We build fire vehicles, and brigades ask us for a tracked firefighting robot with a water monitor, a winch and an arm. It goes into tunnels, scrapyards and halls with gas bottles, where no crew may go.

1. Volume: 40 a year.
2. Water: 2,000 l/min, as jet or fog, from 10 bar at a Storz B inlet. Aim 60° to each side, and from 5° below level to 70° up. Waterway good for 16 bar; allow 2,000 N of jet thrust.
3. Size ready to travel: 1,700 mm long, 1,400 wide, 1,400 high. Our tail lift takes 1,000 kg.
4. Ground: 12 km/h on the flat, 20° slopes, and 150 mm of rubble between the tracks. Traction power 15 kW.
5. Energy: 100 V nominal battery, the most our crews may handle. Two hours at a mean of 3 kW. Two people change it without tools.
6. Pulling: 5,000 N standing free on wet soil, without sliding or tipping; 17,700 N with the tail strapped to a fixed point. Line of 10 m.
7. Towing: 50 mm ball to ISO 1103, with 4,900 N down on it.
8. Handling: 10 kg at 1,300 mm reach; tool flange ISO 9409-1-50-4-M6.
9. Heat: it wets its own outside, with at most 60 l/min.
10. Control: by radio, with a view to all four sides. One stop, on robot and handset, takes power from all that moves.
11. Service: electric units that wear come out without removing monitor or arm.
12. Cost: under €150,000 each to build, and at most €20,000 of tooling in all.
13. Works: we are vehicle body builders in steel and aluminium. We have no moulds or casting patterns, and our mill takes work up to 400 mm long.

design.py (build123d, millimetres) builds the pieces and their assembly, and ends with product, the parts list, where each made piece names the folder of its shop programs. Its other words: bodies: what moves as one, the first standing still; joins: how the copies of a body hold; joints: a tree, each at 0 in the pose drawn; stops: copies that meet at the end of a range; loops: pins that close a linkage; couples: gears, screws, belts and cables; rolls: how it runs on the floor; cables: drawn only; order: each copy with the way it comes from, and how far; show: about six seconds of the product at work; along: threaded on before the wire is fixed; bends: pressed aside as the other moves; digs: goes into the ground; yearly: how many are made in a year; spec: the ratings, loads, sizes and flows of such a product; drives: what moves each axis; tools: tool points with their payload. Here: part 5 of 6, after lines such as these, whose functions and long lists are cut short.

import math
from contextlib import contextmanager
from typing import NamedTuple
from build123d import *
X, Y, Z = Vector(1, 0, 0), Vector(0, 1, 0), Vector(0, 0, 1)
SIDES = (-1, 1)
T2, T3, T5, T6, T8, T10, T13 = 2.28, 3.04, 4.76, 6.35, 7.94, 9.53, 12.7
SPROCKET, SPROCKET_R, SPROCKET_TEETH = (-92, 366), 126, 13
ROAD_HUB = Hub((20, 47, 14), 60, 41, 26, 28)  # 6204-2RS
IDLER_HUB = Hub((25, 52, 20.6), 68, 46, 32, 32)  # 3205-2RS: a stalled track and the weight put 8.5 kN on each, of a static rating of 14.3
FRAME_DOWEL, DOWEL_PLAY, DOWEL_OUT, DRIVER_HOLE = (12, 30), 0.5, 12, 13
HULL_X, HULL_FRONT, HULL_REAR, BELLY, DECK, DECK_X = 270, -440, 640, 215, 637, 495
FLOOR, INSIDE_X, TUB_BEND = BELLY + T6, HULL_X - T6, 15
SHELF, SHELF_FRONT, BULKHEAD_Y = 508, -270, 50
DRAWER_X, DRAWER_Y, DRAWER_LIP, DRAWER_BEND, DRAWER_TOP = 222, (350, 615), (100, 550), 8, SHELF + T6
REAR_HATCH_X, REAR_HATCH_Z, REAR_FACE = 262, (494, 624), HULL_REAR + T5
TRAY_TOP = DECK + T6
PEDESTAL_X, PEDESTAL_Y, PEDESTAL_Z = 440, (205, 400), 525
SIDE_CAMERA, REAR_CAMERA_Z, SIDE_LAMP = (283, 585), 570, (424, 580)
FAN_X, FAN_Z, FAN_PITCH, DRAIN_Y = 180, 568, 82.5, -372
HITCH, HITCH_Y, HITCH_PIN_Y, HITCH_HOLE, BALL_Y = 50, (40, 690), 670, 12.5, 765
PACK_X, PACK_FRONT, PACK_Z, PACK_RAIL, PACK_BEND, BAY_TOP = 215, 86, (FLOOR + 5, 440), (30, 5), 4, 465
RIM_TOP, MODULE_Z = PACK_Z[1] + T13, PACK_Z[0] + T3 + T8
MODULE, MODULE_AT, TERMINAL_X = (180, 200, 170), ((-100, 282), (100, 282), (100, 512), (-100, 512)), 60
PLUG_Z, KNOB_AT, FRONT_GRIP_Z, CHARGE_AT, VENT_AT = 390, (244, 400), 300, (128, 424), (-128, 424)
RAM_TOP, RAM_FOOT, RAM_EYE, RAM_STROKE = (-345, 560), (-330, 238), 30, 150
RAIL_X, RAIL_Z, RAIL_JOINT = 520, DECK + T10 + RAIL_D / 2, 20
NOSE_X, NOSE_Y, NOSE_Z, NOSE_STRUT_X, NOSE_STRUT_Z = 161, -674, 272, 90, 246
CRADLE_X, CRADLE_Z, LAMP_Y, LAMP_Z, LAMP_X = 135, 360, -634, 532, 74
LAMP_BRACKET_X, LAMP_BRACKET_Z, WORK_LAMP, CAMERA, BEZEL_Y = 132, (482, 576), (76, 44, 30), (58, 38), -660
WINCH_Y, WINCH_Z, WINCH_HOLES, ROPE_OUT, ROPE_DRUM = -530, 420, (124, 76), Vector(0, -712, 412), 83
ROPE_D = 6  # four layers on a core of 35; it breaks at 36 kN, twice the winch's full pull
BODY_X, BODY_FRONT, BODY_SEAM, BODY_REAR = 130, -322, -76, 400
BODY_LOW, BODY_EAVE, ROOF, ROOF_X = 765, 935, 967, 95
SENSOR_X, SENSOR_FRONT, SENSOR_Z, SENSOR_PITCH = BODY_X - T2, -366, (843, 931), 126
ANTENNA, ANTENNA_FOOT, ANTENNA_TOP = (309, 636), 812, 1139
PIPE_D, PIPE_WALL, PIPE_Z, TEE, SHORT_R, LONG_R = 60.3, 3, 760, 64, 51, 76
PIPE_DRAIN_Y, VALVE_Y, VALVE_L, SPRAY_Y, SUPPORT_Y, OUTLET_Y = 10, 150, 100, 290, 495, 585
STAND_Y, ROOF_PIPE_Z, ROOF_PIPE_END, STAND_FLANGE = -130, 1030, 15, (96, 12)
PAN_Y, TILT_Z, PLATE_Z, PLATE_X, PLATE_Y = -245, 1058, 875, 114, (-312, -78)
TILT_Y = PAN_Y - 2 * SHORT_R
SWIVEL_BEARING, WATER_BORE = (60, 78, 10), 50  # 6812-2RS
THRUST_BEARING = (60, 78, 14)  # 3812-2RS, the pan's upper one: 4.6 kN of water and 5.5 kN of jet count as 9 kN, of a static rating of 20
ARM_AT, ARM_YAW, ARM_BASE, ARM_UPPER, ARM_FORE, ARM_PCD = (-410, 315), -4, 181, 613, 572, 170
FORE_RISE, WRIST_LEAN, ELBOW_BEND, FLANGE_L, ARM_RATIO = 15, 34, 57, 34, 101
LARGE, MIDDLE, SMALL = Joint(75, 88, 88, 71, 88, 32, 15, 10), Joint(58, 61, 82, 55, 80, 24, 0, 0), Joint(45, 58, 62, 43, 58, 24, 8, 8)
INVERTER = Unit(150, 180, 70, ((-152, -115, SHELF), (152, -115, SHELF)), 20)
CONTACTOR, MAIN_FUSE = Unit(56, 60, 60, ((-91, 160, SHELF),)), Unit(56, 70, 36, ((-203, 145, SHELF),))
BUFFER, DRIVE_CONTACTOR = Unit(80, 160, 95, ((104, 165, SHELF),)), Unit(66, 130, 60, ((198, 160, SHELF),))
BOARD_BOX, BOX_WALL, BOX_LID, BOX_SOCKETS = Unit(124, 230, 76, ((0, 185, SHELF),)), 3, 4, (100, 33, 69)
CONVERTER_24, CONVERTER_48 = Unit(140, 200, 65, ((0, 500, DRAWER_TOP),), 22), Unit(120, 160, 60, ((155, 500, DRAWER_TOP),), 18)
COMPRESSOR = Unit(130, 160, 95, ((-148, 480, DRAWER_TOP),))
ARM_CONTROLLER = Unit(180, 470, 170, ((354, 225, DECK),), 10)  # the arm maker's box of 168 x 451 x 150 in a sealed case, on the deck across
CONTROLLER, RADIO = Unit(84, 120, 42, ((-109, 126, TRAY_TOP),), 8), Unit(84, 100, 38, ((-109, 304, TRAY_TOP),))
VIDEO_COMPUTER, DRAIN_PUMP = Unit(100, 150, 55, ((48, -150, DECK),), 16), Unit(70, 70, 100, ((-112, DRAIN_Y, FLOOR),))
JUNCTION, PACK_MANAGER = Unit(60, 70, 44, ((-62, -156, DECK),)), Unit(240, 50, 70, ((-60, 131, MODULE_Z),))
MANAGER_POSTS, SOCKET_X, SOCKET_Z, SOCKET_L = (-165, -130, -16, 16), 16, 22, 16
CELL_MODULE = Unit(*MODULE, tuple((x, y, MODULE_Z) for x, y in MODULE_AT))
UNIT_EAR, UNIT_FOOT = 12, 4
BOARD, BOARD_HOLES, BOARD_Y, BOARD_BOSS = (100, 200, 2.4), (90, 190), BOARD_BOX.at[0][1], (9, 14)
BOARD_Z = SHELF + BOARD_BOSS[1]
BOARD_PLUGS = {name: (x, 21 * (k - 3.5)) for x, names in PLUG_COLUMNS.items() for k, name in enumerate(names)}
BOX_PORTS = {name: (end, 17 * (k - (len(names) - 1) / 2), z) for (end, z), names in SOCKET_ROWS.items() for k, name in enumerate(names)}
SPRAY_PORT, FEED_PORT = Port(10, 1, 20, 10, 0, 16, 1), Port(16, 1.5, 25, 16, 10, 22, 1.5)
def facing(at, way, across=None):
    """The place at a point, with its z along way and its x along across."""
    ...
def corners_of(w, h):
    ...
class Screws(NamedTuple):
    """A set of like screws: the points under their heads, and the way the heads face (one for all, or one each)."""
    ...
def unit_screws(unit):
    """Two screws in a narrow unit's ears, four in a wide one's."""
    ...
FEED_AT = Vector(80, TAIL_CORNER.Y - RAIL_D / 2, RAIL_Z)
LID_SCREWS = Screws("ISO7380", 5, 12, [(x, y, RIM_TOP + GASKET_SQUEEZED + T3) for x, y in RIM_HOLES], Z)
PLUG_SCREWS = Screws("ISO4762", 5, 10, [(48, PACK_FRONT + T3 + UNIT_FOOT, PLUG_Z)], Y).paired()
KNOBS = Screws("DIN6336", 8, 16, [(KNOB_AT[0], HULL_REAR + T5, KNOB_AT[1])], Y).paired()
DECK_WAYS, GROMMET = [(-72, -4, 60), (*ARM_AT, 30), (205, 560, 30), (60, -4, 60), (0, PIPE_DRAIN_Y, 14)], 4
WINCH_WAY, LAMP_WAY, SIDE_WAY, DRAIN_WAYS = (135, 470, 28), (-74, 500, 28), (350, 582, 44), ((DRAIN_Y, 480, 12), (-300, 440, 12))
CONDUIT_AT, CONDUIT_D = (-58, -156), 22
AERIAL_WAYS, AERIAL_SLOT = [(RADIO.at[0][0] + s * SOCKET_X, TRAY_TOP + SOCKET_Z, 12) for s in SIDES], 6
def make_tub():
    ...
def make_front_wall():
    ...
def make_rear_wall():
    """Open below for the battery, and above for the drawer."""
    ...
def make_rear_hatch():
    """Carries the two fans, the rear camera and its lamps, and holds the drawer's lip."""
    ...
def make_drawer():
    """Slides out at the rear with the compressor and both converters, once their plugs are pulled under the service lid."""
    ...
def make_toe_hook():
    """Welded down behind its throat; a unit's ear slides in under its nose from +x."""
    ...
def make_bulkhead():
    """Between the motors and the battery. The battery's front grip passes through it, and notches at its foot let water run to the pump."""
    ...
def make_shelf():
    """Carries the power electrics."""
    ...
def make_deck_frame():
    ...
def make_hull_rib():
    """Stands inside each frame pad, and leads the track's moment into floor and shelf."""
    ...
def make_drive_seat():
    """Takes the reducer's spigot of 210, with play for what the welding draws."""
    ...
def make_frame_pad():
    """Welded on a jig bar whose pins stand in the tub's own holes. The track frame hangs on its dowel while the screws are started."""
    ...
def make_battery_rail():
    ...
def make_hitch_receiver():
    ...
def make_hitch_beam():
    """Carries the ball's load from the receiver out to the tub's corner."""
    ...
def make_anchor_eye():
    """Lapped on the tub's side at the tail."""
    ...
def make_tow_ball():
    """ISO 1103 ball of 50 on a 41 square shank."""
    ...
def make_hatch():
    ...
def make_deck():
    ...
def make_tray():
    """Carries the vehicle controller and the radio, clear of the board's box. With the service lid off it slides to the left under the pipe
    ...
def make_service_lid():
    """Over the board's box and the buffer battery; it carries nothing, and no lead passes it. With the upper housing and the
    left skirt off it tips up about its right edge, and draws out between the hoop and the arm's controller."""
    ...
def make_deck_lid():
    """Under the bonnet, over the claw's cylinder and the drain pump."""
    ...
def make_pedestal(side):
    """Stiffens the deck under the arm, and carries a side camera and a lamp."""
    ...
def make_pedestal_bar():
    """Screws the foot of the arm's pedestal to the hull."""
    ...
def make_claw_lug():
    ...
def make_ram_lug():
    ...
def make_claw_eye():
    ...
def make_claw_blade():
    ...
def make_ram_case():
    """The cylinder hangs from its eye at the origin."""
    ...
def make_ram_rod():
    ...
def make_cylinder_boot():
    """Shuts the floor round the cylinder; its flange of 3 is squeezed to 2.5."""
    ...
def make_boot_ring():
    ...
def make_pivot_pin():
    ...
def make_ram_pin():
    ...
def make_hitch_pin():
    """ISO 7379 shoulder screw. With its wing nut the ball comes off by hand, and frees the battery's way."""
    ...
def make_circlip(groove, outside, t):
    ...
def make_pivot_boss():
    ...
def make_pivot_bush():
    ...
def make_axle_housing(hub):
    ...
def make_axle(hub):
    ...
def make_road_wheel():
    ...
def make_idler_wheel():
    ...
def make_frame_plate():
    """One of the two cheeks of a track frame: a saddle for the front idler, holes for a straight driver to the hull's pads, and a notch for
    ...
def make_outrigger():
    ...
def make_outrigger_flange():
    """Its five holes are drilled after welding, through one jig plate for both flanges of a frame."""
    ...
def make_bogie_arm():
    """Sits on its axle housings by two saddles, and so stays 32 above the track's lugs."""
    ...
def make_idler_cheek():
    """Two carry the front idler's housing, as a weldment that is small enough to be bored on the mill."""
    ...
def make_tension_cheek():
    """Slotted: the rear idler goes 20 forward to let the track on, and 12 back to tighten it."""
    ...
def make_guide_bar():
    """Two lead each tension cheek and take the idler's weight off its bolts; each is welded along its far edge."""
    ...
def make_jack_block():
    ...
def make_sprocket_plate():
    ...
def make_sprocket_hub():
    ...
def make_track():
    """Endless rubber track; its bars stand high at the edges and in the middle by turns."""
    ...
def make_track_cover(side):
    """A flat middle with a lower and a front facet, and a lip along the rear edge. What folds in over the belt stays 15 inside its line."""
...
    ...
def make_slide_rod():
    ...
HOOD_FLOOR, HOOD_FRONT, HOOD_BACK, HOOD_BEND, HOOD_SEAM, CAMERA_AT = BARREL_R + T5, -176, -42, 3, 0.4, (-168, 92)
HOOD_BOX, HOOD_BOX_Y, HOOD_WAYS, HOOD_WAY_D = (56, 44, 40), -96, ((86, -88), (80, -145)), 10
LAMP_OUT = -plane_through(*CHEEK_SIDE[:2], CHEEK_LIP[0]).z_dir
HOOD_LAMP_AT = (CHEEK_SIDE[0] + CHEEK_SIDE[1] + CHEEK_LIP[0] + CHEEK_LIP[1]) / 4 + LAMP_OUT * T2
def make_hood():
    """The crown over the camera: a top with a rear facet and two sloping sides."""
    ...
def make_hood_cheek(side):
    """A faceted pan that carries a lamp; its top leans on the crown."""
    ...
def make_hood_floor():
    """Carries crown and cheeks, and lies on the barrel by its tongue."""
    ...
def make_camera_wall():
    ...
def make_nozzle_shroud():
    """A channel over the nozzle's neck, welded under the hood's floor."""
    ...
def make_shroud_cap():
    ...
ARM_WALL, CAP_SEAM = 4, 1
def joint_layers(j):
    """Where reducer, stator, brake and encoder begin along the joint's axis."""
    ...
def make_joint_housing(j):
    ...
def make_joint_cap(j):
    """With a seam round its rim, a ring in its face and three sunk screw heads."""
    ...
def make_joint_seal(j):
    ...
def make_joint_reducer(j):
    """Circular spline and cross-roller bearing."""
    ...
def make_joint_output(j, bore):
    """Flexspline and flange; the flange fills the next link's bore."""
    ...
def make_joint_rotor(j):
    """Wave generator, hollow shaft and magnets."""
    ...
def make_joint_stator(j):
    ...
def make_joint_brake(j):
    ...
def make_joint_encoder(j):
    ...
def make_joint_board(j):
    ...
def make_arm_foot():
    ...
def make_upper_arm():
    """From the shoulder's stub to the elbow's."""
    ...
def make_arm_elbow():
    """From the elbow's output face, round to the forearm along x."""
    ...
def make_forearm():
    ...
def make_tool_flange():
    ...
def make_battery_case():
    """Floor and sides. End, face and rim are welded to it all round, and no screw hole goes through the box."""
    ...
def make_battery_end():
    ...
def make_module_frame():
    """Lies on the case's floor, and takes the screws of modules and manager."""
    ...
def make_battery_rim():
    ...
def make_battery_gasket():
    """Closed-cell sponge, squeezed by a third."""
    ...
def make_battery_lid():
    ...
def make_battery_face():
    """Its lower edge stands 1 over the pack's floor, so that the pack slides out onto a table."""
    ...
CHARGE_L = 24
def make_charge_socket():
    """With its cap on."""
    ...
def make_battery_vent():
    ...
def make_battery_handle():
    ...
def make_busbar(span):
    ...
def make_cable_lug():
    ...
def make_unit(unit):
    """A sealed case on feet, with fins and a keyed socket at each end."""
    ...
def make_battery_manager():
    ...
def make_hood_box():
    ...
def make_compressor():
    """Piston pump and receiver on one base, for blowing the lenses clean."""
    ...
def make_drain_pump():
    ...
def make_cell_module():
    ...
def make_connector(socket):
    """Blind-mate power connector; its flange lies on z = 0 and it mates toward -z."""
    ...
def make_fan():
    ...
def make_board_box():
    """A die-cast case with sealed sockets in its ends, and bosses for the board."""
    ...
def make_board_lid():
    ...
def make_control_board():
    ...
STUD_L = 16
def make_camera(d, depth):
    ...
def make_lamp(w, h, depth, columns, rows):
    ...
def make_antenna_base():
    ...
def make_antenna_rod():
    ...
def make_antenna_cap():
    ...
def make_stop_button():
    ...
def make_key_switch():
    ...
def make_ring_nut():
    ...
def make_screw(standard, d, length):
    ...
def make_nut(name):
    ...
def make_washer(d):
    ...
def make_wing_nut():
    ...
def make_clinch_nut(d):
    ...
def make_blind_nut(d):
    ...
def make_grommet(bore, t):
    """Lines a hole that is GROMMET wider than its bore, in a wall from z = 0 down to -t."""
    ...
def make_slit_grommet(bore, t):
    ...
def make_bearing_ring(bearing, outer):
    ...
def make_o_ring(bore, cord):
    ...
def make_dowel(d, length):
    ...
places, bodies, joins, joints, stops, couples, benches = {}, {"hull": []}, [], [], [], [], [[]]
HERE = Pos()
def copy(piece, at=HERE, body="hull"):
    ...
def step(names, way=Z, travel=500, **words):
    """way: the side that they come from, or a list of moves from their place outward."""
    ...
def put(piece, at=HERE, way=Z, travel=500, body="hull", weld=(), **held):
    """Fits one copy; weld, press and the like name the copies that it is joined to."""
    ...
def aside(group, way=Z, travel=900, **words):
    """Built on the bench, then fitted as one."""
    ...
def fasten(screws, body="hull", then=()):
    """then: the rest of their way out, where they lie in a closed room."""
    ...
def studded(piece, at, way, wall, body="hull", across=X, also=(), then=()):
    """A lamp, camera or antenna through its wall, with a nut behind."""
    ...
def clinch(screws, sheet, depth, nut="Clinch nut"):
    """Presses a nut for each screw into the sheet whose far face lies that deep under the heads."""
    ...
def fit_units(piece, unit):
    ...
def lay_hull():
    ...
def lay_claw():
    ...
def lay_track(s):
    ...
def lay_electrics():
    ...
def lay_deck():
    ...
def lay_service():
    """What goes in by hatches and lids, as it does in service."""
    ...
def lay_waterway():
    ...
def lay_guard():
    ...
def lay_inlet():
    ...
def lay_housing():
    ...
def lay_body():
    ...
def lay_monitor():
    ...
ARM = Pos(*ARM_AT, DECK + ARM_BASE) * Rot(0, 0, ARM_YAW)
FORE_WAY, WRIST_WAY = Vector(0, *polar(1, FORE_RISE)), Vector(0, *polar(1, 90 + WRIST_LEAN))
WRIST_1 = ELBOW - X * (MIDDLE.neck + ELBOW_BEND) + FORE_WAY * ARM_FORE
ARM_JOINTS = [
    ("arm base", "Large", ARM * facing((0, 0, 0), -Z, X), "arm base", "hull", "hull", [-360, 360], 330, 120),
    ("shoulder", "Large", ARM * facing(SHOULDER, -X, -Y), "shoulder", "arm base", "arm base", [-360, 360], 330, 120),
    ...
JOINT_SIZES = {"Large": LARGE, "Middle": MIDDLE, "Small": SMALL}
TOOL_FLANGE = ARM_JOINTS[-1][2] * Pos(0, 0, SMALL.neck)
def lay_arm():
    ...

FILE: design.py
def lay_battery():
    top = MODULE_Z + MODULE[2]
    with aside("battery", Y, 700):
        case = put("Battery case")
        put("Module frame", weld=case)
        end = put("Battery end", weld=case)
        face = put("Battery face", HERE, Y, 60, weld=case)
        put("Battery rim", weld=[case, end, face])
        put("Battery handle", HERE, Y, 60, weld=face)
        put("Battery handle", Pos(0, PACK_FRONT + HULL_REAR + T5, FRONT_GRIP_Z - KNOB_AT[1]) * Rot(0, 0, 180), -Y, 60, weld=end)
        clinch(PLUG_SCREWS, end, UNIT_FOOT + T3, "Blind nut")
        fit_units("Battery manager", PACK_MANAGER)
        put("Battery plug", facing((0, PACK_FRONT + T3, PLUG_Z), Y, X), Y, 40)
        fasten(PLUG_SCREWS)
        # The rear modules are turned round, so that the bars join plus to minus
        step([copy("Cell module", Pos(at) * Rot(0, 0, 180 * (k > 1))) for k, at in enumerate(CELL_MODULE.at)])
        fasten(unit_screws(CELL_MODULE))
        (x, front), rear = MODULE_AT[1], MODULE_AT[2][1]
        for y in (front, rear):
            put("Short busbar", Pos(0, y, top))
        put("Long busbar", Pos(x + TERMINAL_X, (front + rear) / 2, top) * Rot(0, 0, 90))
        fasten(Screws("ISO4017", 8, 16, [(u, y, top + T3) for u in (TERMINAL_X - x, x - TERMINAL_X, x + TERMINAL_X) for y in (front, rear)], Z))
        step([copy("Cable lug", Pos(-x - TERMINAL_X, y, top)) for y in (front, rear)])
        fasten(Screws("ISO4017", 8, 16, [(-x - TERMINAL_X, y, top + T3) for y in (front, rear)], Z))
        put("Charge socket", facing((CHARGE_AT[0], HULL_REAR + T5, CHARGE_AT[1]), Y), Y, 40)
        put("Ring nut", facing((CHARGE_AT[0], HULL_REAR, CHARGE_AT[1]), -Y), -Y, 40)
        studded("Battery vent", (VENT_AT[0], HULL_REAR + T5, VENT_AT[1]), Y, T5)
        put("Battery gasket")
        put("Battery lid")
        fasten(LID_SCREWS)
    fasten(KNOBS)
    put("Tow ball", HERE, Y, 200)
    put("Hitch pin", facing((HITCH / 2, HITCH_PIN_Y, BELLY - HITCH / 2), X), X, 80)
    put("Wing nut", facing((-HITCH / 2, HITCH_PIN_Y, BELLY - HITCH / 2), -X, Y), -X, 30)


lay_hull()
lay_electrics()
lay_claw()
lay_track(-1)
lay_track(1)
lay_deck()
lay_service()
lay_waterway()
lay_housing()
lay_guard()
lay_inlet()
lay_body()
lay_monitor()
lay_arm()
lay_battery()


#
# 100 V, battery of 8.8 kWh, 150 A rated and 360 A peak: modules, manager, plug, 400 A fuse, contactor, both inverters.
#   The rail is insulated from the hull, and the manager watches that and each module's cells. A 3 kW charger in the
#   station plugs into the socket on the battery's face, which the manager switches.
#   Each inverter drives its motor by three phases (75 A, 180 A peak), lifts its brake and reads its resolver.
# Start: one pole of the key switch closes the manager's wake loop, which the cells feed, straight through the plug's
#   pilot pins; the plug goes live, and the 24 V converter with it. The other pole switches the buffer battery on.
# 24 V, 100 A, from the converter behind a 40 A fuse. The buffer battery stands across it, and gives the winch's
#   starting current and what is over 100 A. The distribution box holds the two-pole drive contactor, and feeds:
#   - the board, behind 40 A. Its controls' rail, 17 A behind 25, has the switches for lamps, flashers, fans, spray valve,
#     pump and compressor, and the bus (4 A behind 10) to the vehicle controller, which feeds the radio and the video
#     computer; that feeds the five cameras and two sensors.
#   - the board's drive rail, 12 A behind the contactor's first pole and 20: the bridges for pan, tilt and sleeve (3.3 A
#     at most each), two switches for the coils of the winch's reversing contactor, and the claw's cylinder and the main
#     valve, which have their own drivers and report their places on CAN, as the encoders of pan and tilt do.
#   - the winch, 90 A behind the second pole and 125.
# 48 V, 25 A, from the converter behind the contactor and its 20 A fuse: arm controller, then from board to board
#   through the six joints; each board drives its joint's motor and brake and reads its encoder.
# Stop: button and radio go on two channels to the vehicle controller's safety relay, which feeds the coils of both
#   contactors and needs no program. Tracks, arm, winch, claw, pan, tilt and sleeve lose their power, and their brakes or
#   worms hold; the main valve shuts in 9 s on its capacitor. Lamps, cameras, radio and the cooling sprays stay on.
# Air: a tube from the compressor's valves to each camera; the monitor's runs on inside the conduit.
# Water: inlet, side outlet and spray valve, main valve, roof coupling, pan and tilt swivels, nozzle. At 2,000 l/min the
#   pipes and bends lose 1.6 bar, the tilt port 1.6 and the spider and stem 0.6; with 6.7 at the nozzle, and 1 of the
#   water's speed at the inlet, that is 9.5 bar at the coupling. Once the main valve has shut, the monitor empties overboard
#   by its drain.

cables, _ = [], None
BEND = 3.3  # radius, in diameters
POWER, HOSE, AIR = "orange rubber", "#2a2a2a rubber", "blue plastic"


def lead(d, *route, finish="black rubber"):
    """A cable through corners, which it rounds. _ keeps a coordinate, and a body's name takes the points after it."""
    body, points, owners = "hull", [], []
    for item in route:
        if isinstance(item, str):
            body = item
        else:
            points.append(Vector(*(tuple(points[-1])[k] if v is None else v for k, v in enumerate(item))))
            owners.append(body)
    ways = [(b - a).normalized() for a, b in zip(points, points[1:])]
    through = [[owners[0], points[0], ways[0]]]
    for owner, p, u, v in zip(owners[1:], points[1:], ways, ways[1:]):
        back = BEND * d * math.tan(math.radians(u.get_angle(v) / 2))
        through += [[owner, p - u * back, u], [owner, p + v * back, v]] if back > 0.1 else [[owner, p, u]]
    cables.append({"d": d, "finish": finish, "through": [*through, [owners[-1], points[-1], ways[-1]]]})


def socket(unit, end, x, copy=0):
    """A place on a unit's front (-1) or rear (1) socket."""
    return Vector(unit.at[copy]) + Vector(x, end * (unit.l / 2 + SOCKET_L), SOCKET_Z)


def port(name, aside=0):
    """A socket of the board's box, from outside."""
    end, x, z = BOX_PORTS[name]
    return Vector(x + aside, BOARD_Y + end * (BOARD_BOX.l / 2 + SOCKET_L), SHELF + z)


# A tail's strands and their diameter. Supply and drive have a core of 3.3 mm2 (12 AWG) on each contact, two in parallel for the
# supply's 29 A; the other tails are bundles of cores of 0.75 mm2, five at most, which bear their fuses' 10 A.
TAILS = {"supply": (4, 3.7), "drive": (2, 3.7), "monitor": (2, 5), "pan": (2, 4), "bus": (1, 4.5), "claw": (1, 4.5), "main valve": (1, 4.5), "winch": (2, 4)}


def wire_board():
    """Inside the box, a tail from each of the board's plugs to its socket."""
    for k, (name, (x, y)) in enumerate(BOARD_PLUGS.items()):
        (end, u, z), (count, d) = BOX_PORTS[name], TAILS.get(name, (1, 3.6))
        wall = BOARD_Y + end * (BOARD_BOX.l / 2 - BOX_WALL)
        for a, b in {1: [(0, 0)], 2: [(-d / 2, 0), (d / 2, 0)], 4: corners_of(d, d)}[count]:
            lead(d, (x + a, BOARD_Y + y + b, BOARD_Z + BOARD[2]), (_, _, SHELF + 44 + 3.5 * (k % 8) + b), (u + a, wall - end * 12, SHELF + z + b), (_, wall, _))


def wire_battery():
    post, lug = MODULE_Z + PACK_MANAGER.h, MODULE_Z + MODULE[2] + 7
    y, x = PACK_MANAGER.at[0][1] + 5, MODULE_AT[0][0] - TERMINAL_X
    lead(12, (x, MODULE_AT[0][1] - 40, lug), (MANAGER_POSTS[0], y, _), (_, _, post), finish=POWER)
    lead(12, (x, MODULE_AT[3][1] - 40, lug), (_, 440, _), (MANAGER_POSTS[1], 360, lug + 16), (_, y, _), (_, _, post), finish=POWER)
    for s in SIDES:
        lead(12, (s * SOCKET_X, y + 9, post), (_, _, PLUG_Z), (_, PACK_FRONT + T3 + 16, _), finish=POWER)
    for (x, v), u in zip(MODULE_AT, (-100, 50, 36, -80)):  # cell taps and thermistors
        lead(5, (u if x < 0 else u + 40, v - 60, lug - 15), (_, _, lug + 22), (u, y, _), (_, _, post - 10))
    lead(5, (0, y, post - 10), (_, _, PLUG_Z), (_, PACK_FRONT + T3 + 16, _))
    lead(7, (CHARGE_AT[0], HULL_REAR + T5 - CHARGE_L, CHARGE_AT[1]), (_, y, _), (_, _, post - 35), (PACK_MANAGER.at[0][0] + PACK_MANAGER.w / 2, _, _), finish=POWER)


def wire_power():
    """The units' heavy leads have elbow plugs, and loops that give them their stroke."""
    level, raised, top = SHELF + SOCKET_Z, DRAWER_TOP + SOCKET_Z, SHELF + 88
    for k, s in enumerate(SIDES):
        x = s * SOCKET_X
        lead(12, (x, BULKHEAD_Y - T3 - 16, PLUG_Z), (_, -19 + 7 * s, _), (_, _, level + 20), (x - 90, 42 + 7 * s, _), (MAIN_FUSE.at[0][0] + x, _, level), socket(MAIN_FUSE, -1, x), finish=POWER)
        lead(12, socket(MAIN_FUSE, 1, x), (_, 292 - 10 * s, _), (CONTACTOR.at[0][0] - x, _, _), socket(CONTACTOR, 1, -x), finish=POWER)
        lead(18, socket(CONTACTOR, -1, x), (_, 56, _), (x - 62, -25, top), (s * 30, -170 + 30 * s, _), (_, -326, _), (s * INVERTER.at[1][0], _, level), socket(INVERTER, -1, 0, k), finish=POWER)
        for u in (20, 33, 46):
            lead(9, socket(INVERTER, 1, s * u, k), (_, 28, _), (_, _, SPROCKET[1] + 90), (_, SPROCKET[0] + 26, _), finish=POWER)
        for u, x, r in ((-15, 55, 72), (-28, 22, 40)):  # brake, resolver
            lead(5, socket(INVERTER, 1, s * u, k), (_, 18, _), (_, _, 475), (s * x, SPROCKET[0], _), (_, _, SPROCKET[1] + r))
        lead(9, socket(CONVERTER_24, -1, 34 + 8 * s), (_, 344 + 6 * s, _), (DRIVE_CONTACTOR.at[0][0] + 15 + 7 * s, _, level), socket(DRIVE_CONTACTOR, 1, 15 + 7 * s))
        lead(9, socket(BUFFER, 1, -s * 12), (_, 312 + 6 * s, _), (DRIVE_CONTACTOR.at[0][0] - 15 + 7 * s, _, _), socket(DRIVE_CONTACTOR, 1, 7 * s - 15))
    lead(9, Vector(MAIN_FUSE.at[0]) + Z * MAIN_FUSE.h, (_, _, 580), (_, 310, _), (-40, 352, raised), socket(CONVERTER_24, -1, -40), finish=POWER)
    lead(7, Vector(CONTACTOR.at[0]) + Vector(14, 0, CONTACTOR.h), (_, _, 612), (_, 330, _), (CONVERTER_48.at[0][0] - 30, 372, _), (_, _, raised), socket(CONVERTER_48, -1, -30), finish=POWER)
    lead(9, socket(CONVERTER_48, -1, 30), (_, 370, _), (_, _, 595), (DECK_WAYS[2][0], DECK_WAYS[2][1] - 6, _), (_, _, 672), (304, 520, DECK + SOCKET_Z), socket(ARM_CONTROLLER, 1, -50))
    lead(18, socket(DRIVE_CONTACTOR, -1, 16), (_, 50, _), (205, -15, 600), (WINCH_WAY[0] + 62, -300, _), (WINCH_WAY[0] + 3, -385, WINCH_WAY[1]), (_, WINCH_Y + 25, _))
    for d, name, u, y in ((9, "supply", -20, 20), (7, "drive", -10, 6)):
        lead(d, socket(DRIVE_CONTACTOR, -1, u), (_, y + 30, _), (140, y, port(name).Z + 8), (port(name).X, _, port(name).Z), port(name))


def wire_controls():
    level, tray, pilot = SHELF + SOCKET_Z, TRAY_TOP + SOCKET_Z, BULKHEAD_Y - T3 - 16
    up = lambda name, x, y: [port(name), (_, 30, _), (_, _, 614), (x, y, _)]
    down = lambda u, y: [socket(CONTROLLER, -1, u), (_, 36, _), (DECK_WAYS[0][0] + u, y, _)]
    video = lambda u: socket(VIDEO_COMPUTER, 1, u)
    lead(5, *down(10, 12), (_, _, port("bus").Z), (port("bus").X, _, _), port("bus"))
    lead(4, *down(-22, 8), (_, _, 614), (CONTACTOR.at[0][0] - 14, CONTACTOR.at[0][1] - 40, _), (_, CONTACTOR.at[0][1], _), (_, _, SHELF + CONTACTOR.h))  # coil
    lead(4, *down(16, -2), (_, _, 620), (DRIVE_CONTACTOR.at[0][0], 40, _), (_, DRIVE_CONTACTOR.at[0][1], _), (_, _, SHELF + DRIVE_CONTACTOR.h))  # coil
    lead(4, *down(22, 6), (_, _, 596), (100, 16, _), (_, _, level), socket(INVERTER, 1, -52, 1))
    lead(4, *down(-22, -4), (_, _, 575), (-110, 24, _), (_, _, level), socket(INVERTER, 1, 42))
    lead(4, *down(-12, 16), (_, _, 620), (_, 380, _), (DECK_WAYS[2][0] - 6, DECK_WAYS[2][1] + 5, _), (_, _, 684), (324, 530, tray), (_, 500, DECK + SOCKET_Z), socket(ARM_CONTROLLER, 1, -30))
    lead(5, (0, pilot, PLUG_Z - 4), (_, -19, _), (_, _, 560), (DECK_WAYS[0][0] - 17, -4, 604), (_, _, tray), (CONTROLLER.at[0][0] - 17, 36, _), socket(CONTROLLER, -1, -17))  # the manager's CAN
    key = lambda u: [(KEY_AT[0] + u, BODY_REAR + T2 - 40, KEY_AT[1]), (_, 330, _), (70 + u, 250, 900), (_, 10, _), (_, _, 618)]
    lead(4, *key(-4), (12, -6, 590), (6, _, 540), (_, _, PLUG_Z + 4), (_, pilot, _))  # wake loop
    lead(4, *key(4), (BUFFER.at[0][0], 140, _), (_, _, SHELF + BUFFER.h))
    lead(5, (STOP_AT[0], BODY_REAR + T2 - 40, STOP_AT[1]), (_, 330, _), (CONTROLLER.at[0][0] - 9, 224, 880), (_, _, tray), socket(CONTROLLER, 1, -9))
    lead(5, socket(CONTROLLER, 1, 12), socket(RADIO, -1, 12))
    lead(4, socket(RADIO, -1, 21), (_, 220, _), (_, _, 700), (_, 20, _), (-20, -26, 680), (video(-18).X, _, video(-18).Z), video(-18))
    for s in SIDES:
        lead(4, socket(RADIO, 1, s * SOCKET_X), (_, 420, _), (s * 116, 440, _), (_, ANTENNA[1], DECK + 3), (s * 245, _, _), (s * 280, _, DECK + T8 + 3), (s * ANTENNA[0], _, _), (_, _, ANTENNA_FOOT - STUD_L))
    lead(7, port("claw"), (_, -60, _), (70, -240, _), (_, RAM_TOP[0] + 4, 560), "claw cylinder", (_, _, RAM_TOP[1] - 75))
    lead(7, port("winch"), (_, -40, _), (60, -200, 570), (WINCH_WAY[0] - 10, -385, WINCH_WAY[1]), (_, WINCH_Y + 25, _))
    lead(5, port("pump"), (_, -200, _), (DRAIN_PUMP.at[0][0], DRAIN_Y, 480), (_, _, FLOOR + DRAIN_PUMP.h))
    lead(6, port("compressor"), (_, 345, _), (-110, 372, DRAWER_TOP + 28), (_, COMPRESSOR.at[0][1] - 70, _))
    lead(5, *up("main valve", 76, -14), (_, _, PIPE_Z + 100), (_, 110, _), (42, _, _))
    lead(5, *up("spray valve", 84, -2), (_, _, PIPE_Z + 76), (_, SPRAY_Y, PIPE_Z + 96), (16, _, _))
    lead(6, *up("pan", 66, -24), (_, _, 700), (86, -60, 780), (_, _, 950), (_, PAN_Y + 27, _))
    lead(10, port("monitor"), (_, 10, _), (-66, -14, 600), (_, _, DECK + SOCKET_Z), (-46, -80, _), socket(JUNCTION, 1, SOCKET_X))


def wire_lamps_and_cameras():
    to_video = lambda x, y: [(VIDEO_COMPUTER.at[0][0] + x, y, _), (_, _, DECK + SOCKET_Z), socket(VIDEO_COMPUTER, 1, x)]
    front, rear = LAMP_Y + STUD_L, REAR_FACE - STUD_L
    lead(4, (0, front, LAMP_Z), (_, -590, _), (LAMP_WAY[0] + 6, -470, LAMP_WAY[1] + 5), (_, -400, _), (_, -280, 612), (30, -90, _), *to_video(-6, -16))
    lead(4, (0, rear, REAR_CAMERA_Z), (_, 612, _), (_, _, 600), (_, 300, _), *to_video(0, 14))
    for s in SIDES:
        lead(4, port("front lamps", 2.2 * s), (_, 0, _), (LAMP_WAY[0] + 2.2 * s + 12, -270, _), (LAMP_WAY[0] + 2.2 * s - 3, -400, LAMP_WAY[1] - 3), (_, -470, _), (s * LAMP_X, -590, LAMP_Z), (_, front, _))
        lead(4, port("rear lamps", 2.2 * s), (_, 345, _), (s * 76, 385, 582), (_, 590, _), (s * LAMP_X, 608, REAR_CAMERA_Z), (_, rear, _))
        lead(4, port("side lamps", 2.2 * s), (_, SIDE_WAY[0] - 10, _), (s * 70, _, 590), (s * 310, _, _), (s * (SIDE_LAMP[0] - 16), 250, SIDE_LAMP[1]), (_, PEDESTAL_Y[0] + STUD_L, _))
        lead(4, (s * (PEDESTAL_X - STUD_L), *SIDE_CAMERA), (s * 395, _, _), (s * 315, SIDE_WAY[0] - 4, 596), (s * 56, _, _), *to_video(2.5 * s + 8, 6))
        lead(4, port("fans", 2.2 * s), (_, 345, _), (s * 60, 400, 615), (s * FAN_X, 600, _), (_, _, FAN_Z), (_, HULL_REAR - 25, _))
        lead(4, port("flashers", 2.2 * s), (_, 36, _), (_, _, 612), (66 + 2.2 * s, 18, _), (_, _, 700), (98 + 2.2 * s, 26, 920), (_, 235, _), (s * FLASHER_AT[0], 300, _), (_, 360, FLASHER_AT[1]), (_, BODY_REAR + T2 - STUD_L, _))
        lead(3, (s * SENSOR_PITCH / 2, SENSOR_FRONT + SENSOR_DEPTH + STUD_L, SENSOR_MID), (_, PLATE_Y[0] - 3, _), (_, _, DECK + SOCKET_Z), (VIDEO_COMPUTER.at[0][0] + 6 * s, -270, _), socket(VIDEO_COMPUTER, -1, 6 * s))
    lead(4, socket(JUNCTION, 1, -SOCKET_X), (_, -70, _), (-30, -34, _), (VIDEO_COMPUTER.at[0][0] - 24, _, _), socket(VIDEO_COMPUTER, 1, -24))


def lay_air():
    """A tube ends in its camera's stud, just above the lead."""
    valve, above = lambda x: (COMPRESSOR.at[0][0] + x, COMPRESSOR.at[0][1] + 30, 590), 3.6
    lead(3, valve(56), (_, 480, _), (-6, _, _), (_, 600, _), (0, 612, REAR_CAMERA_Z + above), (_, REAR_FACE - STUD_L, _), finish=AIR)
    lead(3, valve(48), (_, 440, _), (-26, 380, 618), (_, 60, _), (LAMP_WAY[0] + 6, -280, _), (_, -400, LAMP_WAY[1] + 9), (_, -470, _), (0, -590, LAMP_Z + above), (_, LAMP_Y + STUD_L, _), finish=AIR)
    lead(3, valve(32), (_, 420, _), (-58, 360, 618), (_, -20, _), (_, _, DECK + SOCKET_Z), (-84, -70, _), socket(JUNCTION, 1, -22), finish=AIR)
    for s, x in zip(SIDES, (24, 40)):
        lead(3, valve(x), (_, SIDE_WAY[0] + 1, 600), (s * 315, _, _), (s * 395, SIDE_CAMERA[0], SIDE_CAMERA[1] + above), (s * (PEDESTAL_X - STUD_L), _, _), finish=AIR)


def wire_monitor():
    at = lambda *p: Vector(0, TILT_Y, TILT_Z) + Vector(*p)
    (w, l, _h), floor, ((x, y), (u, v)) = HOOD_BOX, HOOD_FLOOR, HOOD_WAYS
    lead(CONDUIT_D, (*CONDUIT_AT, DECK + JUNCTION.h), (_, _, ROOF), (_, _, 1225), "tilt", at(0, 10, floor + 22), at(0, HOOD_BOX_Y + l / 2, floor + 22), finish="#5a5856 plastic")
    lead(4, "tilt", at(0, HOOD_BOX_Y - l / 2, CAMERA_AT[1] - 6), at(0, -135, CAMERA_AT[1]), at(0, CAMERA_AT[0] + STUD_L, CAMERA_AT[1]))
    lead(4, "tilt", at(-w / 2, y, floor + 14), at(-x, y, floor + 14), at(-x, y, 27))
    lead(4, "tilt", at(w / 2, y, floor + 14), at(x, y, floor + 14), at(x, y, -SLIDE_R), at(60, -130, -SLIDE_R), at(18, -130, -SLIDE_R))
    for s in SIDES:
        end = HOOD_LAMP_AT - LAMP_OUT * STUD_L
        lead(4, "tilt", at(s * w / 2, -108, floor + 14), at(s * u, v, floor + 14), at(s * u, v, end.Z), at(s * (end.X - 20 * LAMP_OUT.X), end.Y - 20 * LAMP_OUT.Y, end.Z), at(s * end.X, end.Y, end.Z))


def wire_arm():
    """A joint's board has one lead down its hollow shaft, and one out through its stub."""
    bores, stubs = [], []
    for name, size, at, carrier, driven, *rest in ARM_JOINTS:
        j, on = JOINT_SIZES[size], Plane(at).from_local_coords
        board = joint_layers(j)[-1] - 1.6
        bores.append([carrier, on((-0.62 * j.r, 0, board)), on((-0.62 * j.r, 0, board - 0.35 * j.r)), on((0, 0, board - 0.35 * j.r)), driven, on((0, 0, j.neck))])
        stubs.append([carrier, on((0.68 * j.r + 1, 0, board)), on((0.85 * j.r, 0, 0))])
    side_way = (-330, SIDE_WAY[0] + 8, SIDE_WAY[1] - 6)
    lead(6, *bores[0], (*ARM_AT, side_way[2]), side_way, (-225, _, _), (-100, 384, 606), (60, _, _), (DECK_WAYS[2][0] + 5, DECK_WAYS[2][1] + 5, _), (_, _, 696), (354, 530, DECK + SOCKET_Z), socket(ARM_CONTROLLER, 1, 0))
    lead(6, *bores[1], *stubs[0][:0:-1])
    lead(6, *stubs[1], *stubs[2][:0:-1])
    lead(4, *bores[2][:-1], (ARM * Pos(WRIST_1 - FORE_WAY * ARM_FORE)).position, *stubs[3][:0:-1])
    lead(4, *bores[3], *stubs[4][:0:-1])
    lead(4, *bores[4], *stubs[5][:0:-1])
    lead(4, *bores[5], (TOOL_FLANGE * Pos(0, 0, 16)).position)


wire_battery()
wire_power()
wire_board()
wire_controls()
wire_lamps_and_cameras()
wire_monitor()
wire_arm()
lay_air()
lead(18, (0, SPRAY_Y + 40, PIPE_Z + PIPE_D / 2 + FEED_RISE + 18), (_, 430, _), (FEED_AT.X, 500, _), (_, 612, RAIL_Z), FEED_AT - Y * (FEED_RISE + 32), finish=HOSE)  # swaged at both ends
lead(12, (DRAIN_PUMP.at[0][0] - 42, DRAIN_Y, FLOOR + 70), (-214, _, _), (_, _, DRAIN_WAYS[0][1]), (-HULL_X, _, _), finish=HOSE)
lead(12, (0, PIPE_DRAIN_Y, PIPE_Z - PIPE_D / 2 - FEED_RISE - MONITOR_DRAIN_L), (_, _, 582), (_, -290, 545), (-180, *DRAIN_WAYS[1][:2]), (-HULL_X, _, _), finish=HOSE)  # falls all the way
ROPE_TOP = Vector(0, NOSE_Y - 14, ROPE_OUT.Z + 3)
cables.append({"d": ROPE_D, "finish": "steel", "through": [["hull", (0, WINCH_Y, WINCH_Z - (ROPE_DRUM + ROPE_D) / 2), -Y], ["hull", ROPE_TOP, -Y], ["hull", ROPE_OUT, -Z], ["hook", ROPE_OUT - Z * 2, -Z]]})


def copies(piece, part):
    return [at * part for at in places[piece]]


if __name__ == "__main__":
    assembly = Compound(children=[
        *copies("Tub", make_tub()),  # Tub
        *copies("Front wall", make_front_wall()),  # Front wall

        *copies("Rear wall", make_rear_wall()),  # Rear wall
        *copies("Bulkhead", make_bulkhead()),  # Bulkhead
        *copies("Shelf", make_shelf()),  # Shelf
        *copies("Deck frame", make_deck_frame()),  # Deck frame
        *copies("Hull rib", make_hull_rib()),  # Hull rib
        *copies("Drive seat", make_drive_seat()),  # Drive seat
        *copies("Frame pad", make_frame_pad()),  # Frame pad
        *copies("Battery rail", make_battery_rail()),  # Battery rail
        *copies("Hitch receiver", make_hitch_receiver()),  # Hitch receiver
        *copies("Hitch beam", make_hitch_beam()),  # Hitch beam
        *copies("Claw lug", make_claw_lug()),  # Claw lug
        *copies("Ram lug", make_ram_lug()),  # Ram lug
        *copies("Anchor eye", make_anchor_eye()),  # Anchor eye
        *copies("Hatch", make_hatch()),  # Hatch
        *copies("Rear hatch", make_rear_hatch()),  # Rear hatch
        *copies("Drawer", make_drawer()),  # Drawer
        *copies("Toe hook", make_toe_hook()),  # Toe hook
        *copies("Deck", make_deck()),  # Deck
        *copies("Pedestal right", make_pedestal(-1)),  # Pedestal right
        *copies("Pedestal left", make_pedestal(1)),  # Pedestal left
        *copies("Pedestal bar", make_pedestal_bar()),  # Pedestal bar
        *copies("Tray", make_tray()),  # Tray
        *copies("Service lid", make_service_lid()),  # Service lid
        *copies("Deck lid", make_deck_lid()),  # Deck lid
        *copies("Boot ring", make_boot_ring()),  # Boot ring
        *copies("Claw blade", make_claw_blade()),  # Claw blade
        *copies("Claw eye", make_claw_eye()),  # Claw eye
        *copies("Claw boss", make_pivot_boss()),  # Claw boss
        *copies("Pivot boss", make_pivot_boss()),  # Pivot boss
        *copies("Pivot bush", make_pivot_bush()),  # Pivot bush
        *copies("Pivot pin", make_pivot_pin()),  # Pivot pin
        *copies("Ram pin", make_ram_pin()),  # Ram pin
        *copies("Frame plate", make_frame_plate()),  # Frame plate
        *copies("Outrigger", make_outrigger()),  # Outrigger
        *copies("Outrigger flange", make_outrigger_flange()),  # Outrigger flange
        *copies("Bogie arm", make_bogie_arm()),  # Bogie arm
        *copies("Tension cheek", make_tension_cheek()),  # Tension cheek
        *copies("Idler cheek", make_idler_cheek()),  # Idler cheek
        *copies("Guide bar", make_guide_bar()),  # Guide bar
        *copies("Jack block", make_jack_block()),  # Jack block
        *copies("Axle housing", make_axle_housing(ROAD_HUB)),  # Axle housing
        *copies("Axle", make_axle(ROAD_HUB)),  # Axle
        *copies("Idler housing", make_axle_housing(IDLER_HUB)),  # Idler housing
        *copies("Idler axle", make_axle(IDLER_HUB)),  # Idler axle
        *copies("Road wheel", make_road_wheel()),  # Road wheel
        *copies("Idler wheel", make_idler_wheel()),  # Idler wheel
        *copies("Sprocket plate", make_sprocket_plate()),  # Sprocket plate
        *copies("Sprocket hub", make_sprocket_hub()),  # Sprocket hub
        *copies("Track cover right", make_track_cover(-1)),  # Track cover right
        *copies("Track cover left", make_track_cover(1)),  # Track cover left
        *copies("Cover inset", make_cover_inset()),  # Cover inset
        *copies("Cover post", make_cover_post()),  # Cover post
        *copies("Cover stay", make_cover_stay()),  # Cover stay
        *copies("Front rail", make_front_rail()),  # Front rail
        *copies("Rear rail", make_rear_rail()),  # Rear rail
        *copies("Nose frame", make_nose_frame()),  # Nose frame
        *copies("Loop post right", make_loop_post(-1)),  # Loop post right
        *copies("Loop post left", make_loop_post(1)),  # Loop post left
        *copies("Loop brace right", make_loop_brace(-1)),  # Loop brace right
        *copies("Loop brace left", make_loop_brace(1)),  # Loop brace left
        *copies("Rear loop right", make_rear_loop(-1)),  # Rear loop right
        *copies("Rear loop left", make_rear_loop(1)),  # Rear loop left
        *copies("Hoop right", make_hoop(-1)),  # Hoop right
        *copies("Hoop left", make_hoop(1)),  # Hoop left
        *copies("Rear strut", make_rear_strut()),  # Rear strut
        *copies("Nose strut", make_nose_strut()),  # Nose strut
        *copies("Rail foot", make_rail_foot()),  # Rail foot
        *copies("Hoop foot", make_hoop_foot()),  # Hoop foot
        *copies("Panel tab", make_panel_tab()),  # Panel tab
        *copies("Nose plate", make_nose_plate()),  # Nose plate
        *copies("Back plate", make_back_plate()),  # Back plate
        *copies("Winch cradle", make_winch_cradle()),  # Winch cradle
        *copies("Lamp bracket", make_lamp_bracket()),  # Lamp bracket
        *copies("Lamp bezel", make_lamp_bezel()),  # Lamp bezel
        *copies("Spray nozzle", make_spray_nozzle()),  # Spray nozzle
        *copies("Spray socket", make_weld_socket(SPRAY_PORT)),  # Spray socket
        *copies("Feed socket", make_weld_socket(FEED_PORT)),  # Feed socket
        *copies("Valve socket", make_weld_socket(FEED_PORT)),  # Valve socket
        *copies("Cheek panel right", make_cheek_panel(-1)),  # Cheek panel right
        *copies("Cheek panel left", make_cheek_panel(1)),  # Cheek panel left
        *copies("Rear panel right", make_rear_panel(-1)),  # Rear panel right
        *copies("Rear panel left", make_rear_panel(1)),  # Rear panel left
        *copies("Skirt right", make_skirt(-1)),  # Skirt right
        *copies("Skirt left", make_skirt(1)),  # Skirt left
        *copies("Upper housing", make_upper_housing()),  # Upper housing
        *copies("Housing end", make_housing_end()),  # Housing end
        *copies("Roof cheek right", make_roof_cheek(-1)),  # Roof cheek right
        *copies("Roof cheek left", make_roof_cheek(1)),  # Roof cheek left
        *copies("Brow", make_brow()),  # Brow
        *copies("Sensor housing", make_sensor_housing()),  # Sensor housing
        *copies("Sensor lid", make_sensor_lid()),  # Sensor lid
        *copies("Sensor plate", make_sensor_plate()),  # Sensor plate
        *copies("Bonnet", make_bonnet()),  # Bonnet
        *copies("Cowl", make_cowl()),  # Cowl
        *copies("Bonnet rib", make_bonnet_rib()),  # Bonnet rib
        *copies("Antenna mast", make_antenna_mast()),  # Antenna mast
        *copies("Monitor plate", make_monitor_plate()),  # Monitor plate
        *copies("Tower leg right", make_tower_leg(-1)),  # Tower leg right
        *copies("Tower leg left", make_tower_leg(1)),  # Tower leg left
        *copies("Pan riser", make_pipe(PAN_RISER)),  # Pan riser
        *copies("Stand riser", make_pipe(STAND_RISER)),  # Stand riser
        *copies("Front pipe", make_pipe(FRONT_PIPE, PIPE_DRAIN_Y - STAND_Y - TEE)),  # Front pipe
        *copies("Rear pipe", make_pipe(REAR_PIPE, SPRAY_Y - VALVE_REAR)),  # Rear pipe
        *copies("Inlet pipe", make_pipe(INLET_PIPE)),  # Inlet pipe
        *copies("Tee flange", make_tee_flange()),  # Tee flange
        *copies("Inlet flange", make_inlet_flange()),  # Inlet flange
        *copies("Pipe support", make_pipe_support()),  # Pipe support
        *copies("Stand flange", make_stand_flange()),  # Stand flange
        *copies("Standpipe", make_pipe(STANDPIPE)),  # Standpipe
        *copies("Roof pipe", make_pipe(ROOF_PIPE)),  # Roof pipe
        *copies("Pan spindle", make_pan_spindle()),  # Pan spindle
        *copies("Tilt trunnion", make_tilt_trunnion()),  # Tilt trunnion
        *copies("Swivel gear", make_swivel_gear()),  # Swivel gear
        *copies("Pinion", make_pinion()),  # Pinion
        *copies("Gear spacer", make_gear_spacer()),  # Gear spacer
        *copies("Gear case", make_gear_case()),  # Gear case
        *copies("Gear lid", make_gear_lid()),  # Gear lid
        *copies("Barrel block", make_barrel_block()),  # Barrel block
        *copies("Tilt spacer", make_tilt_spacer()),  # Tilt spacer
        *copies("Tilt bracket", make_tilt_bracket()),  # Tilt bracket
        *copies("Nozzle body", make_nozzle_body()),  # Nozzle body
        *copies("Spider", make_spider()),  # Spider
        *copies("Stem guide", make_stem_guide()),  # Stem guide
        *copies("Baffle", make_baffle()),  # Baffle
        *copies("Pattern sleeve", make_pattern_sleeve()),  # Pattern sleeve
        *copies("Nozzle shroud", make_nozzle_shroud()),  # Nozzle shroud
        *copies("Shroud cap", make_shroud_cap()),  # Shroud cap
        *copies("Hood", make_hood()),  # Hood
        *copies("Hood cheek right", make_hood_cheek(-1)),  # Hood cheek right
        *copies("Hood cheek left", make_hood_cheek(1)),  # Hood cheek left
        *copies("Hood floor", make_hood_floor()),  # Hood floor
        *copies("Camera wall", make_camera_wall()),  # Camera wall
        *copies("Battery case", make_battery_case()),  # Battery case
        *copies("Battery end", make_battery_end()),  # Battery end
        *copies("Module frame", make_module_frame()),  # Module frame
        *copies("Battery rim", make_battery_rim()),  # Battery rim
        *copies("Battery gasket", make_battery_gasket()),  # Battery gasket
        *copies("Battery lid", make_battery_lid()),  # Battery lid
        *copies("Battery face", make_battery_face()),  # Battery face
        *copies("Battery handle", make_battery_handle()),  # Battery handle
        *copies("Short busbar", make_busbar(2 * (MODULE_AT[1][0] - TERMINAL_X))),  # Short busbar
        *copies("Long busbar", make_busbar(MODULE_AT[2][1] - MODULE_AT[1][1])),  # Long busbar
        *copies("Control board", make_control_board()),  # Control board
        *copies("Track", make_track()),  # Track
        *copies("Reducer case", make_reducer_case()),  # Reducer case
        *copies("Reducer bearing", make_reducer_bearing()),  # Reducer bearing
        *copies("Reducer output", make_reducer_output()),  # Reducer output
        *copies("Motor case", make_motor_case()),  # Motor case
        *copies("Motor stator", make_motor_stator()),  # Motor stator
        *copies("Motor rotor", make_motor_rotor()),  # Motor rotor
        *copies("Motor bearing", make_motor_bearing()),  # Motor bearing
        *copies("Motor brake", make_motor_brake()),  # Motor brake
        *copies("Motor resolver", make_motor_resolver()),  # Motor resolver
        *copies("Wheel bearing inner", make_bearing_ring(ROAD_HUB.bearing, False)),  # Wheel bearing inner
        *copies("Wheel bearing outer", make_bearing_ring(ROAD_HUB.bearing, True)),  # Wheel bearing outer
        *copies("Idler bearing inner", make_bearing_ring(IDLER_HUB.bearing, False)),  # Idler bearing inner
        *copies("Idler bearing outer", make_bearing_ring(IDLER_HUB.bearing, True)),  # Idler bearing outer
        *copies("Swivel bearing inner", make_bearing_ring(SWIVEL_BEARING, False)),  # Swivel bearing inner
        *copies("Swivel bearing outer", make_bearing_ring(SWIVEL_BEARING, True)),  # Swivel bearing outer
        *copies("Thrust bearing inner", make_bearing_ring(THRUST_BEARING, False)),  # Thrust bearing inner
        *copies("Thrust bearing outer", make_bearing_ring(THRUST_BEARING, True)),  # Thrust bearing outer
        *copies("Tow ball", make_tow_ball()),  # Tow ball
        *copies("Claw cylinder", make_ram_case()),  # Claw cylinder
        *copies("Claw cylinder rod", make_ram_rod()),  # Claw cylinder rod
        *copies("Winch", make_winch_case()),  # Winch
        *copies("Winch drum", make_winch_drum()),  # Winch drum
        *copies("Fairlead", make_fairlead_frame()),  # Fairlead
        *copies("Fairlead rollers", make_fairlead_rollers()),  # Fairlead rollers
        *copies("Hook", make_hook()),  # Hook
        *copies("Short elbow", make_elbow(SHORT_R)),  # Short elbow
        *copies("Dark elbow", make_elbow(SHORT_R)),  # Dark elbow
        *copies("Long elbow", make_elbow(LONG_R)),  # Long elbow
        *copies("Return bend", make_elbow(SHORT_R, 180)),  # Return bend
        *copies("Tee", make_tee()),  # Tee
        *copies("Storz B coupling", make_coupling(126, 89)),  # Storz B coupling
        *copies("Outlet coupling", make_coupling(126, 89)),  # Outlet coupling
        *copies("Outlet cap", make_blind_cap(126, 89)),  # Outlet cap
        *copies("Roof coupling", make_coupling(98, 66)),  # Roof coupling
        *copies("Roof cap", make_blind_cap(98, 66)),  # Roof cap
        *copies("Main valve", make_valve_body(True)),  # Main valve
        *copies("Main valve ball", make_valve_ball(True)),  # Main valve ball
        *copies("Outlet valve", make_valve_body(False)),  # Outlet valve
        *copies("Outlet valve lever", make_valve_ball(False)),  # Outlet valve lever
        *copies("Spray valve", make_spray_valve()),  # Spray valve
        *copies("Hose nipple", make_hose_nipple()),  # Hose nipple
        *copies("Drain valve", make_drain_valve()),  # Drain valve
        *copies("Monitor drain", make_monitor_drain()),  # Monitor drain
        *copies("Gearmotor", make_gearmotor_case()),  # Gearmotor
        *copies("Gearmotor shaft", make_gearmotor_shaft()),  # Gearmotor shaft
        *copies("Sleeve actuator", make_slide_case()),  # Sleeve actuator
        *copies("Sleeve actuator rod", make_slide_rod()),  # Sleeve actuator rod
        *copies("Stem", make_screw("ROD", 10, STEM_L)),  # Stem
        *copies("Cylinder boot", make_cylinder_boot()),  # Cylinder boot
        *copies("Sealing washer 10", make_sealing_washer(SPRAY_PORT)),  # Sealing washer 10
        *copies("Sealing washer 16", make_sealing_washer(FEED_PORT)),  # Sealing washer 16
        *copies("Key", make_key()),  # Key
        *copies("Circlip 20", make_circlip(19, 23.6, 1.2)),  # Circlip 20
        *copies("Circlip 16", make_circlip(15.2, 19.6, 1)),  # Circlip 16
        *copies("Circlip 60", make_circlip(2 * CLIP_R, 66, 2)),  # Circlip 60
        *copies("Face seal", make_o_ring(60, 3)),  # Face seal
        *copies("Case seal", make_o_ring(66, 3)),  # Case seal
        *copies("Swivel seal", make_o_ring(55, 3)),  # Swivel seal
        *copies("Lid seal", make_o_ring(65, 3)),  # Lid seal
        *copies("Sleeve seal", make_o_ring(61, 3)),  # Sleeve seal
        *copies("Slit grommet 12", make_slit_grommet(AERIAL_WAYS[0][2], T2)),  # Slit grommet 12
        *copies("Grommet 10", make_grommet(HOOD_WAY_D, T5)),  # Grommet 10
        *copies("Grommet 12", make_grommet(DRAIN_WAYS[0][2], T6)),  # Grommet 12
        *copies("Grommet 23", make_grommet(CONDUIT_D + 1, T2)),  # Grommet 23
        *copies("Grommet 28", make_grommet(WINCH_WAY[2], T10)),  # Grommet 28
        *copies("Grommet 30", make_grommet(DECK_WAYS[1][2], T8)),  # Grommet 30
        *copies("Grommet 44", make_grommet(SIDE_WAY[2], T6)),  # Grommet 44
        *copies("Grommet 14", make_grommet(DECK_WAYS[4][2], T8)),  # Grommet 14
        *copies("Grommet 60", make_grommet(DECK_WAYS[0][2], T8)),  # Grommet 60
        *copies("Dowel", make_dowel(*DOWEL)),  # Dowel
        *copies("Frame dowel", make_dowel(*FRAME_DOWEL)),  # Frame dowel
        *copies("Clinch nut M5", make_clinch_nut(5)),  # Clinch nut M5
        *copies("Clinch nut M6", make_clinch_nut(6)),  # Clinch nut M6
        *copies("Blind nut M5", make_blind_nut(5)),  # Blind nut M5
        *copies("Hitch pin", make_hitch_pin()),  # Hitch pin
        *copies("Wing nut", make_wing_nut()),  # Wing nut
        *copies("Washer M8", make_washer(8)),  # Washer M8
        *copies("Washer M10", make_washer(10)),  # Washer M10
        *copies("Lock nut M10", make_nut("ISO10511 M10")),  # Lock nut M10
        *copies("Nut M10", make_nut("ISO4032 M10")),  # Nut M10
        *copies("Nut M12", make_nut("ISO4032 M12")),  # Nut M12
        *copies("Thin nut M12", make_nut("ISO4035 M12")),  # Thin nut M12
        *copies("Inverter", make_unit(INVERTER)),  # Inverter
        *copies("Contactor", make_unit(CONTACTOR)),  # Contactor
        *copies("Fuse box", make_unit(MAIN_FUSE)),  # Fuse box
        *copies("Buffer battery", make_unit(BUFFER)),  # Buffer battery
        *copies("Drive contactor", make_unit(DRIVE_CONTACTOR)),  # Drive contactor
        *copies("Board box", make_board_box()),  # Board box
        *copies("Board lid", make_board_lid()),  # Board lid
        *copies("Converter 24 V", make_unit(CONVERTER_24)),  # Converter 24 V
        *copies("Converter 48 V", make_unit(CONVERTER_48)),  # Converter 48 V
        *copies("Arm controller", make_unit(ARM_CONTROLLER)),  # Arm controller
        *copies("Compressor", make_compressor()),  # Compressor
        *copies("Drain pump", make_drain_pump()),  # Drain pump
        *copies("Vehicle controller", make_unit(CONTROLLER)),  # Vehicle controller
        *copies("Radio", make_unit(RADIO)),  # Radio
        *copies("Video computer", make_unit(VIDEO_COMPUTER)),  # Video computer
        *copies("Junction box", make_unit(JUNCTION)),  # Junction box
        *copies("Hood junction box", make_hood_box()),  # Hood junction box
        *copies("Fan", make_fan()),  # Fan
        *copies("Cell module", make_cell_module()),  # Cell module
        *copies("Battery manager", make_battery_manager()),  # Battery manager
        *copies("Cable lug", make_cable_lug()),  # Cable lug
        *copies("Battery plug", make_connector(False)),  # Battery plug
        *copies("Battery socket", make_connector(True)),  # Battery socket
        *copies("Charge socket", make_charge_socket()),  # Charge socket
        *copies("Battery vent", make_battery_vent()),  # Battery vent
        *copies("Camera", make_camera(*CAMERA)),  # Camera
        *copies("Monitor camera", make_camera(50, 14)),  # Monitor camera
        *copies("Work lamp", make_lamp(*WORK_LAMP, 4, 1)),  # Work lamp
        *copies("Side lamp", make_lamp(22, 88, 14, 1, 4)),  # Side lamp
        *copies("Monitor lamp", make_lamp(36, 72, 7, 1, 3)),  # Monitor lamp
        *copies("Flasher", make_lamp(70, 30, 14, 3, 1)),  # Flasher
        *copies("Sensor", make_lamp(*SENSOR, SENSOR_DEPTH - 2, 1, 2)),  # Sensor
        *copies("Antenna base", make_antenna_base()),  # Antenna base
        *copies("Antenna rod", make_antenna_rod()),  # Antenna rod
        *copies("Antenna cap", make_antenna_cap()),  # Antenna cap
        *copies("Stop button", make_stop_button()),  # Stop button
        *copies("Key switch", make_key_switch()),  # Key switch
        *copies("Ring nut", make_ring_nut()),  # Ring nut
        *copies("Arm foot", make_arm_foot()),  # Arm foot
        *copies("Base joint housing", make_joint_housing(LARGE)),  # Base joint housing
        *copies("Upper arm", make_upper_arm()),  # Upper arm
        *copies("Arm elbow", make_arm_elbow()),  # Arm elbow
        *copies("Forearm", make_forearm()),  # Forearm
        *copies("Tool flange", make_tool_flange()),  # Tool flange
        *copies("Large joint housing", make_joint_housing(LARGE)),  # Large joint housing
        *copies("Large joint cap", make_joint_cap(LARGE)),  # Large joint cap
        *copies("Large joint seal", make_joint_seal(LARGE)),  # Large joint seal
        *copies("Large joint reducer", make_joint_reducer(LARGE)),  # Large joint reducer
        *copies("Large joint output", make_joint_output(LARGE, LARGE.stub_r - ARM_WALL)),  # Large joint output
        *copies("Large joint rotor", make_joint_rotor(LARGE)),  # Large joint rotor
        *copies("Large joint stator", make_joint_stator(LARGE)),  # Large joint stator
        *copies("Large joint brake", make_joint_brake(LARGE)),  # Large joint brake
        *copies("Large joint encoder", make_joint_encoder(LARGE)),  # Large joint encoder
        *copies("Large joint board", make_joint_board(LARGE)),  # Large joint board
        *copies("Middle joint housing", make_joint_housing(MIDDLE)),  # Middle joint housing
        *copies("Middle joint cap", make_joint_cap(MIDDLE)),  # Middle joint cap
        *copies("Middle joint seal", make_joint_seal(MIDDLE)),  # Middle joint seal
        *copies("Middle joint reducer", make_joint_reducer(MIDDLE)),  # Middle joint reducer
        *copies("Middle joint output", make_joint_output(MIDDLE, ELBOW_BEND - 1.25 - ARM_WALL)),  # Middle joint output
        *copies("Middle joint rotor", make_joint_rotor(MIDDLE)),  # Middle joint rotor
        *copies("Middle joint stator", make_joint_stator(MIDDLE)),  # Middle joint stator
        *copies("Middle joint brake", make_joint_brake(MIDDLE)),  # Middle joint brake
        *copies("Middle joint encoder", make_joint_encoder(MIDDLE)),  # Middle joint encoder
        *copies("Middle joint board", make_joint_board(MIDDLE)),  # Middle joint board
        *copies("Small joint housing", make_joint_housing(SMALL)),  # Small joint housing
        *copies("Small joint cap", make_joint_cap(SMALL)),  # Small joint cap
        *copies("Small joint seal", make_joint_seal(SMALL)),  # Small joint seal
        *copies("Small joint reducer", make_joint_reducer(SMALL)),  # Small joint reducer
        *copies("Small joint output", make_joint_output(SMALL, SMALL.stub_r - ARM_WALL)),  # Small joint output
        *copies("Small joint rotor", make_joint_rotor(SMALL)),  # Small joint rotor
        *copies("Small joint stator", make_joint_stator(SMALL)),  # Small joint stator
        *copies("Small joint brake", make_joint_brake(SMALL)),  # Small joint brake
        *copies("Small joint encoder", make_joint_encoder(SMALL)),  # Small joint encoder
        *copies("Small joint board", make_joint_board(SMALL)),  # Small joint board
        *copies("Star knob M8x16", make_screw("DIN6336", 8, 16)),  # Star knob M8x16
        *copies("Flange bolt M12x20", make_screw("DIN6921", 12, 20)),  # Flange bolt M12x20
        *copies("Countersunk screw M5x12", make_screw("ISO10642", 5, 12)),  # Countersunk screw M5x12
        *copies("Countersunk screw M8x25", make_screw("ISO10642", 8, 25)),  # Countersunk screw M8x25
        *copies("Bolt M8x16", make_screw("ISO4017", 8, 16)),  # Bolt M8x16
        *copies("Bolt M8x20", make_screw("ISO4017", 8, 20)),  # Bolt M8x20
        *copies("Bolt M8x25", make_screw("ISO4017", 8, 25)),  # Bolt M8x25
        *copies("Bolt M10x20", make_screw("ISO4017", 10, 20)),  # Bolt M10x20
        *copies("Bolt M10x25", make_screw("ISO4017", 10, 25)),  # Bolt M10x25
        *copies("Bolt M12x100", make_screw("ISO4017", 12, 100)),  # Bolt M12x100
        *copies("Set screw M5x8", make_screw("ISO4026", 5, 8)),  # Set screw M5x8
        *copies("Cap screw M4x8", make_screw("ISO4762", 4, 8)),  # Cap screw M4x8
        *copies("Cap screw M4x12", make_screw("ISO4762", 4, 12)),  # Cap screw M4x12
        *copies("Cap screw M4x30", make_screw("ISO4762", 4, 30)),  # Cap screw M4x30
        *copies("Cap screw M5x10", make_screw("ISO4762", 5, 10)),  # Cap screw M5x10
        *copies("Cap screw M5x12", make_screw("ISO4762", 5, 12)),  # Cap screw M5x12
        *copies("Cap screw M5x20", make_screw("ISO4762", 5, 20)),  # Cap screw M5x20
        *copies("Cap screw M6x12", make_screw("ISO4762", 6, 12)),  # Cap screw M6x12
        *copies("Cap screw M6x16", make_screw("ISO4762", 6, 16)),  # Cap screw M6x16
        *copies("Cap screw M6x25", make_screw("ISO4762", 6, 25)),  # Cap screw M6x25
        *copies("Cap screw M6x30", make_screw("ISO4762", 6, 30)),  # Cap screw M6x30
        *copies("Cap screw M6x40", make_screw("ISO4762", 6, 40)),  # Cap screw M6x40
        *copies("Cap screw M8x16", make_screw("ISO4762", 8, 16)),  # Cap screw M8x16
        *copies("Cap screw M8x20", make_screw("ISO4762", 8, 20)),  # Cap screw M8x20
        *copies("Cap screw M8x25", make_screw("ISO4762", 8, 25)),  # Cap screw M8x25
        *copies("Cap screw M8x70", make_screw("ISO4762", 8, 70)),  # Cap screw M8x70
        *copies("Cap screw M8x100", make_screw("ISO4762", 8, 100)),  # Cap screw M8x100
        *copies("Cap screw M10x20", make_screw("ISO4762", 10, 20)),  # Cap screw M10x20
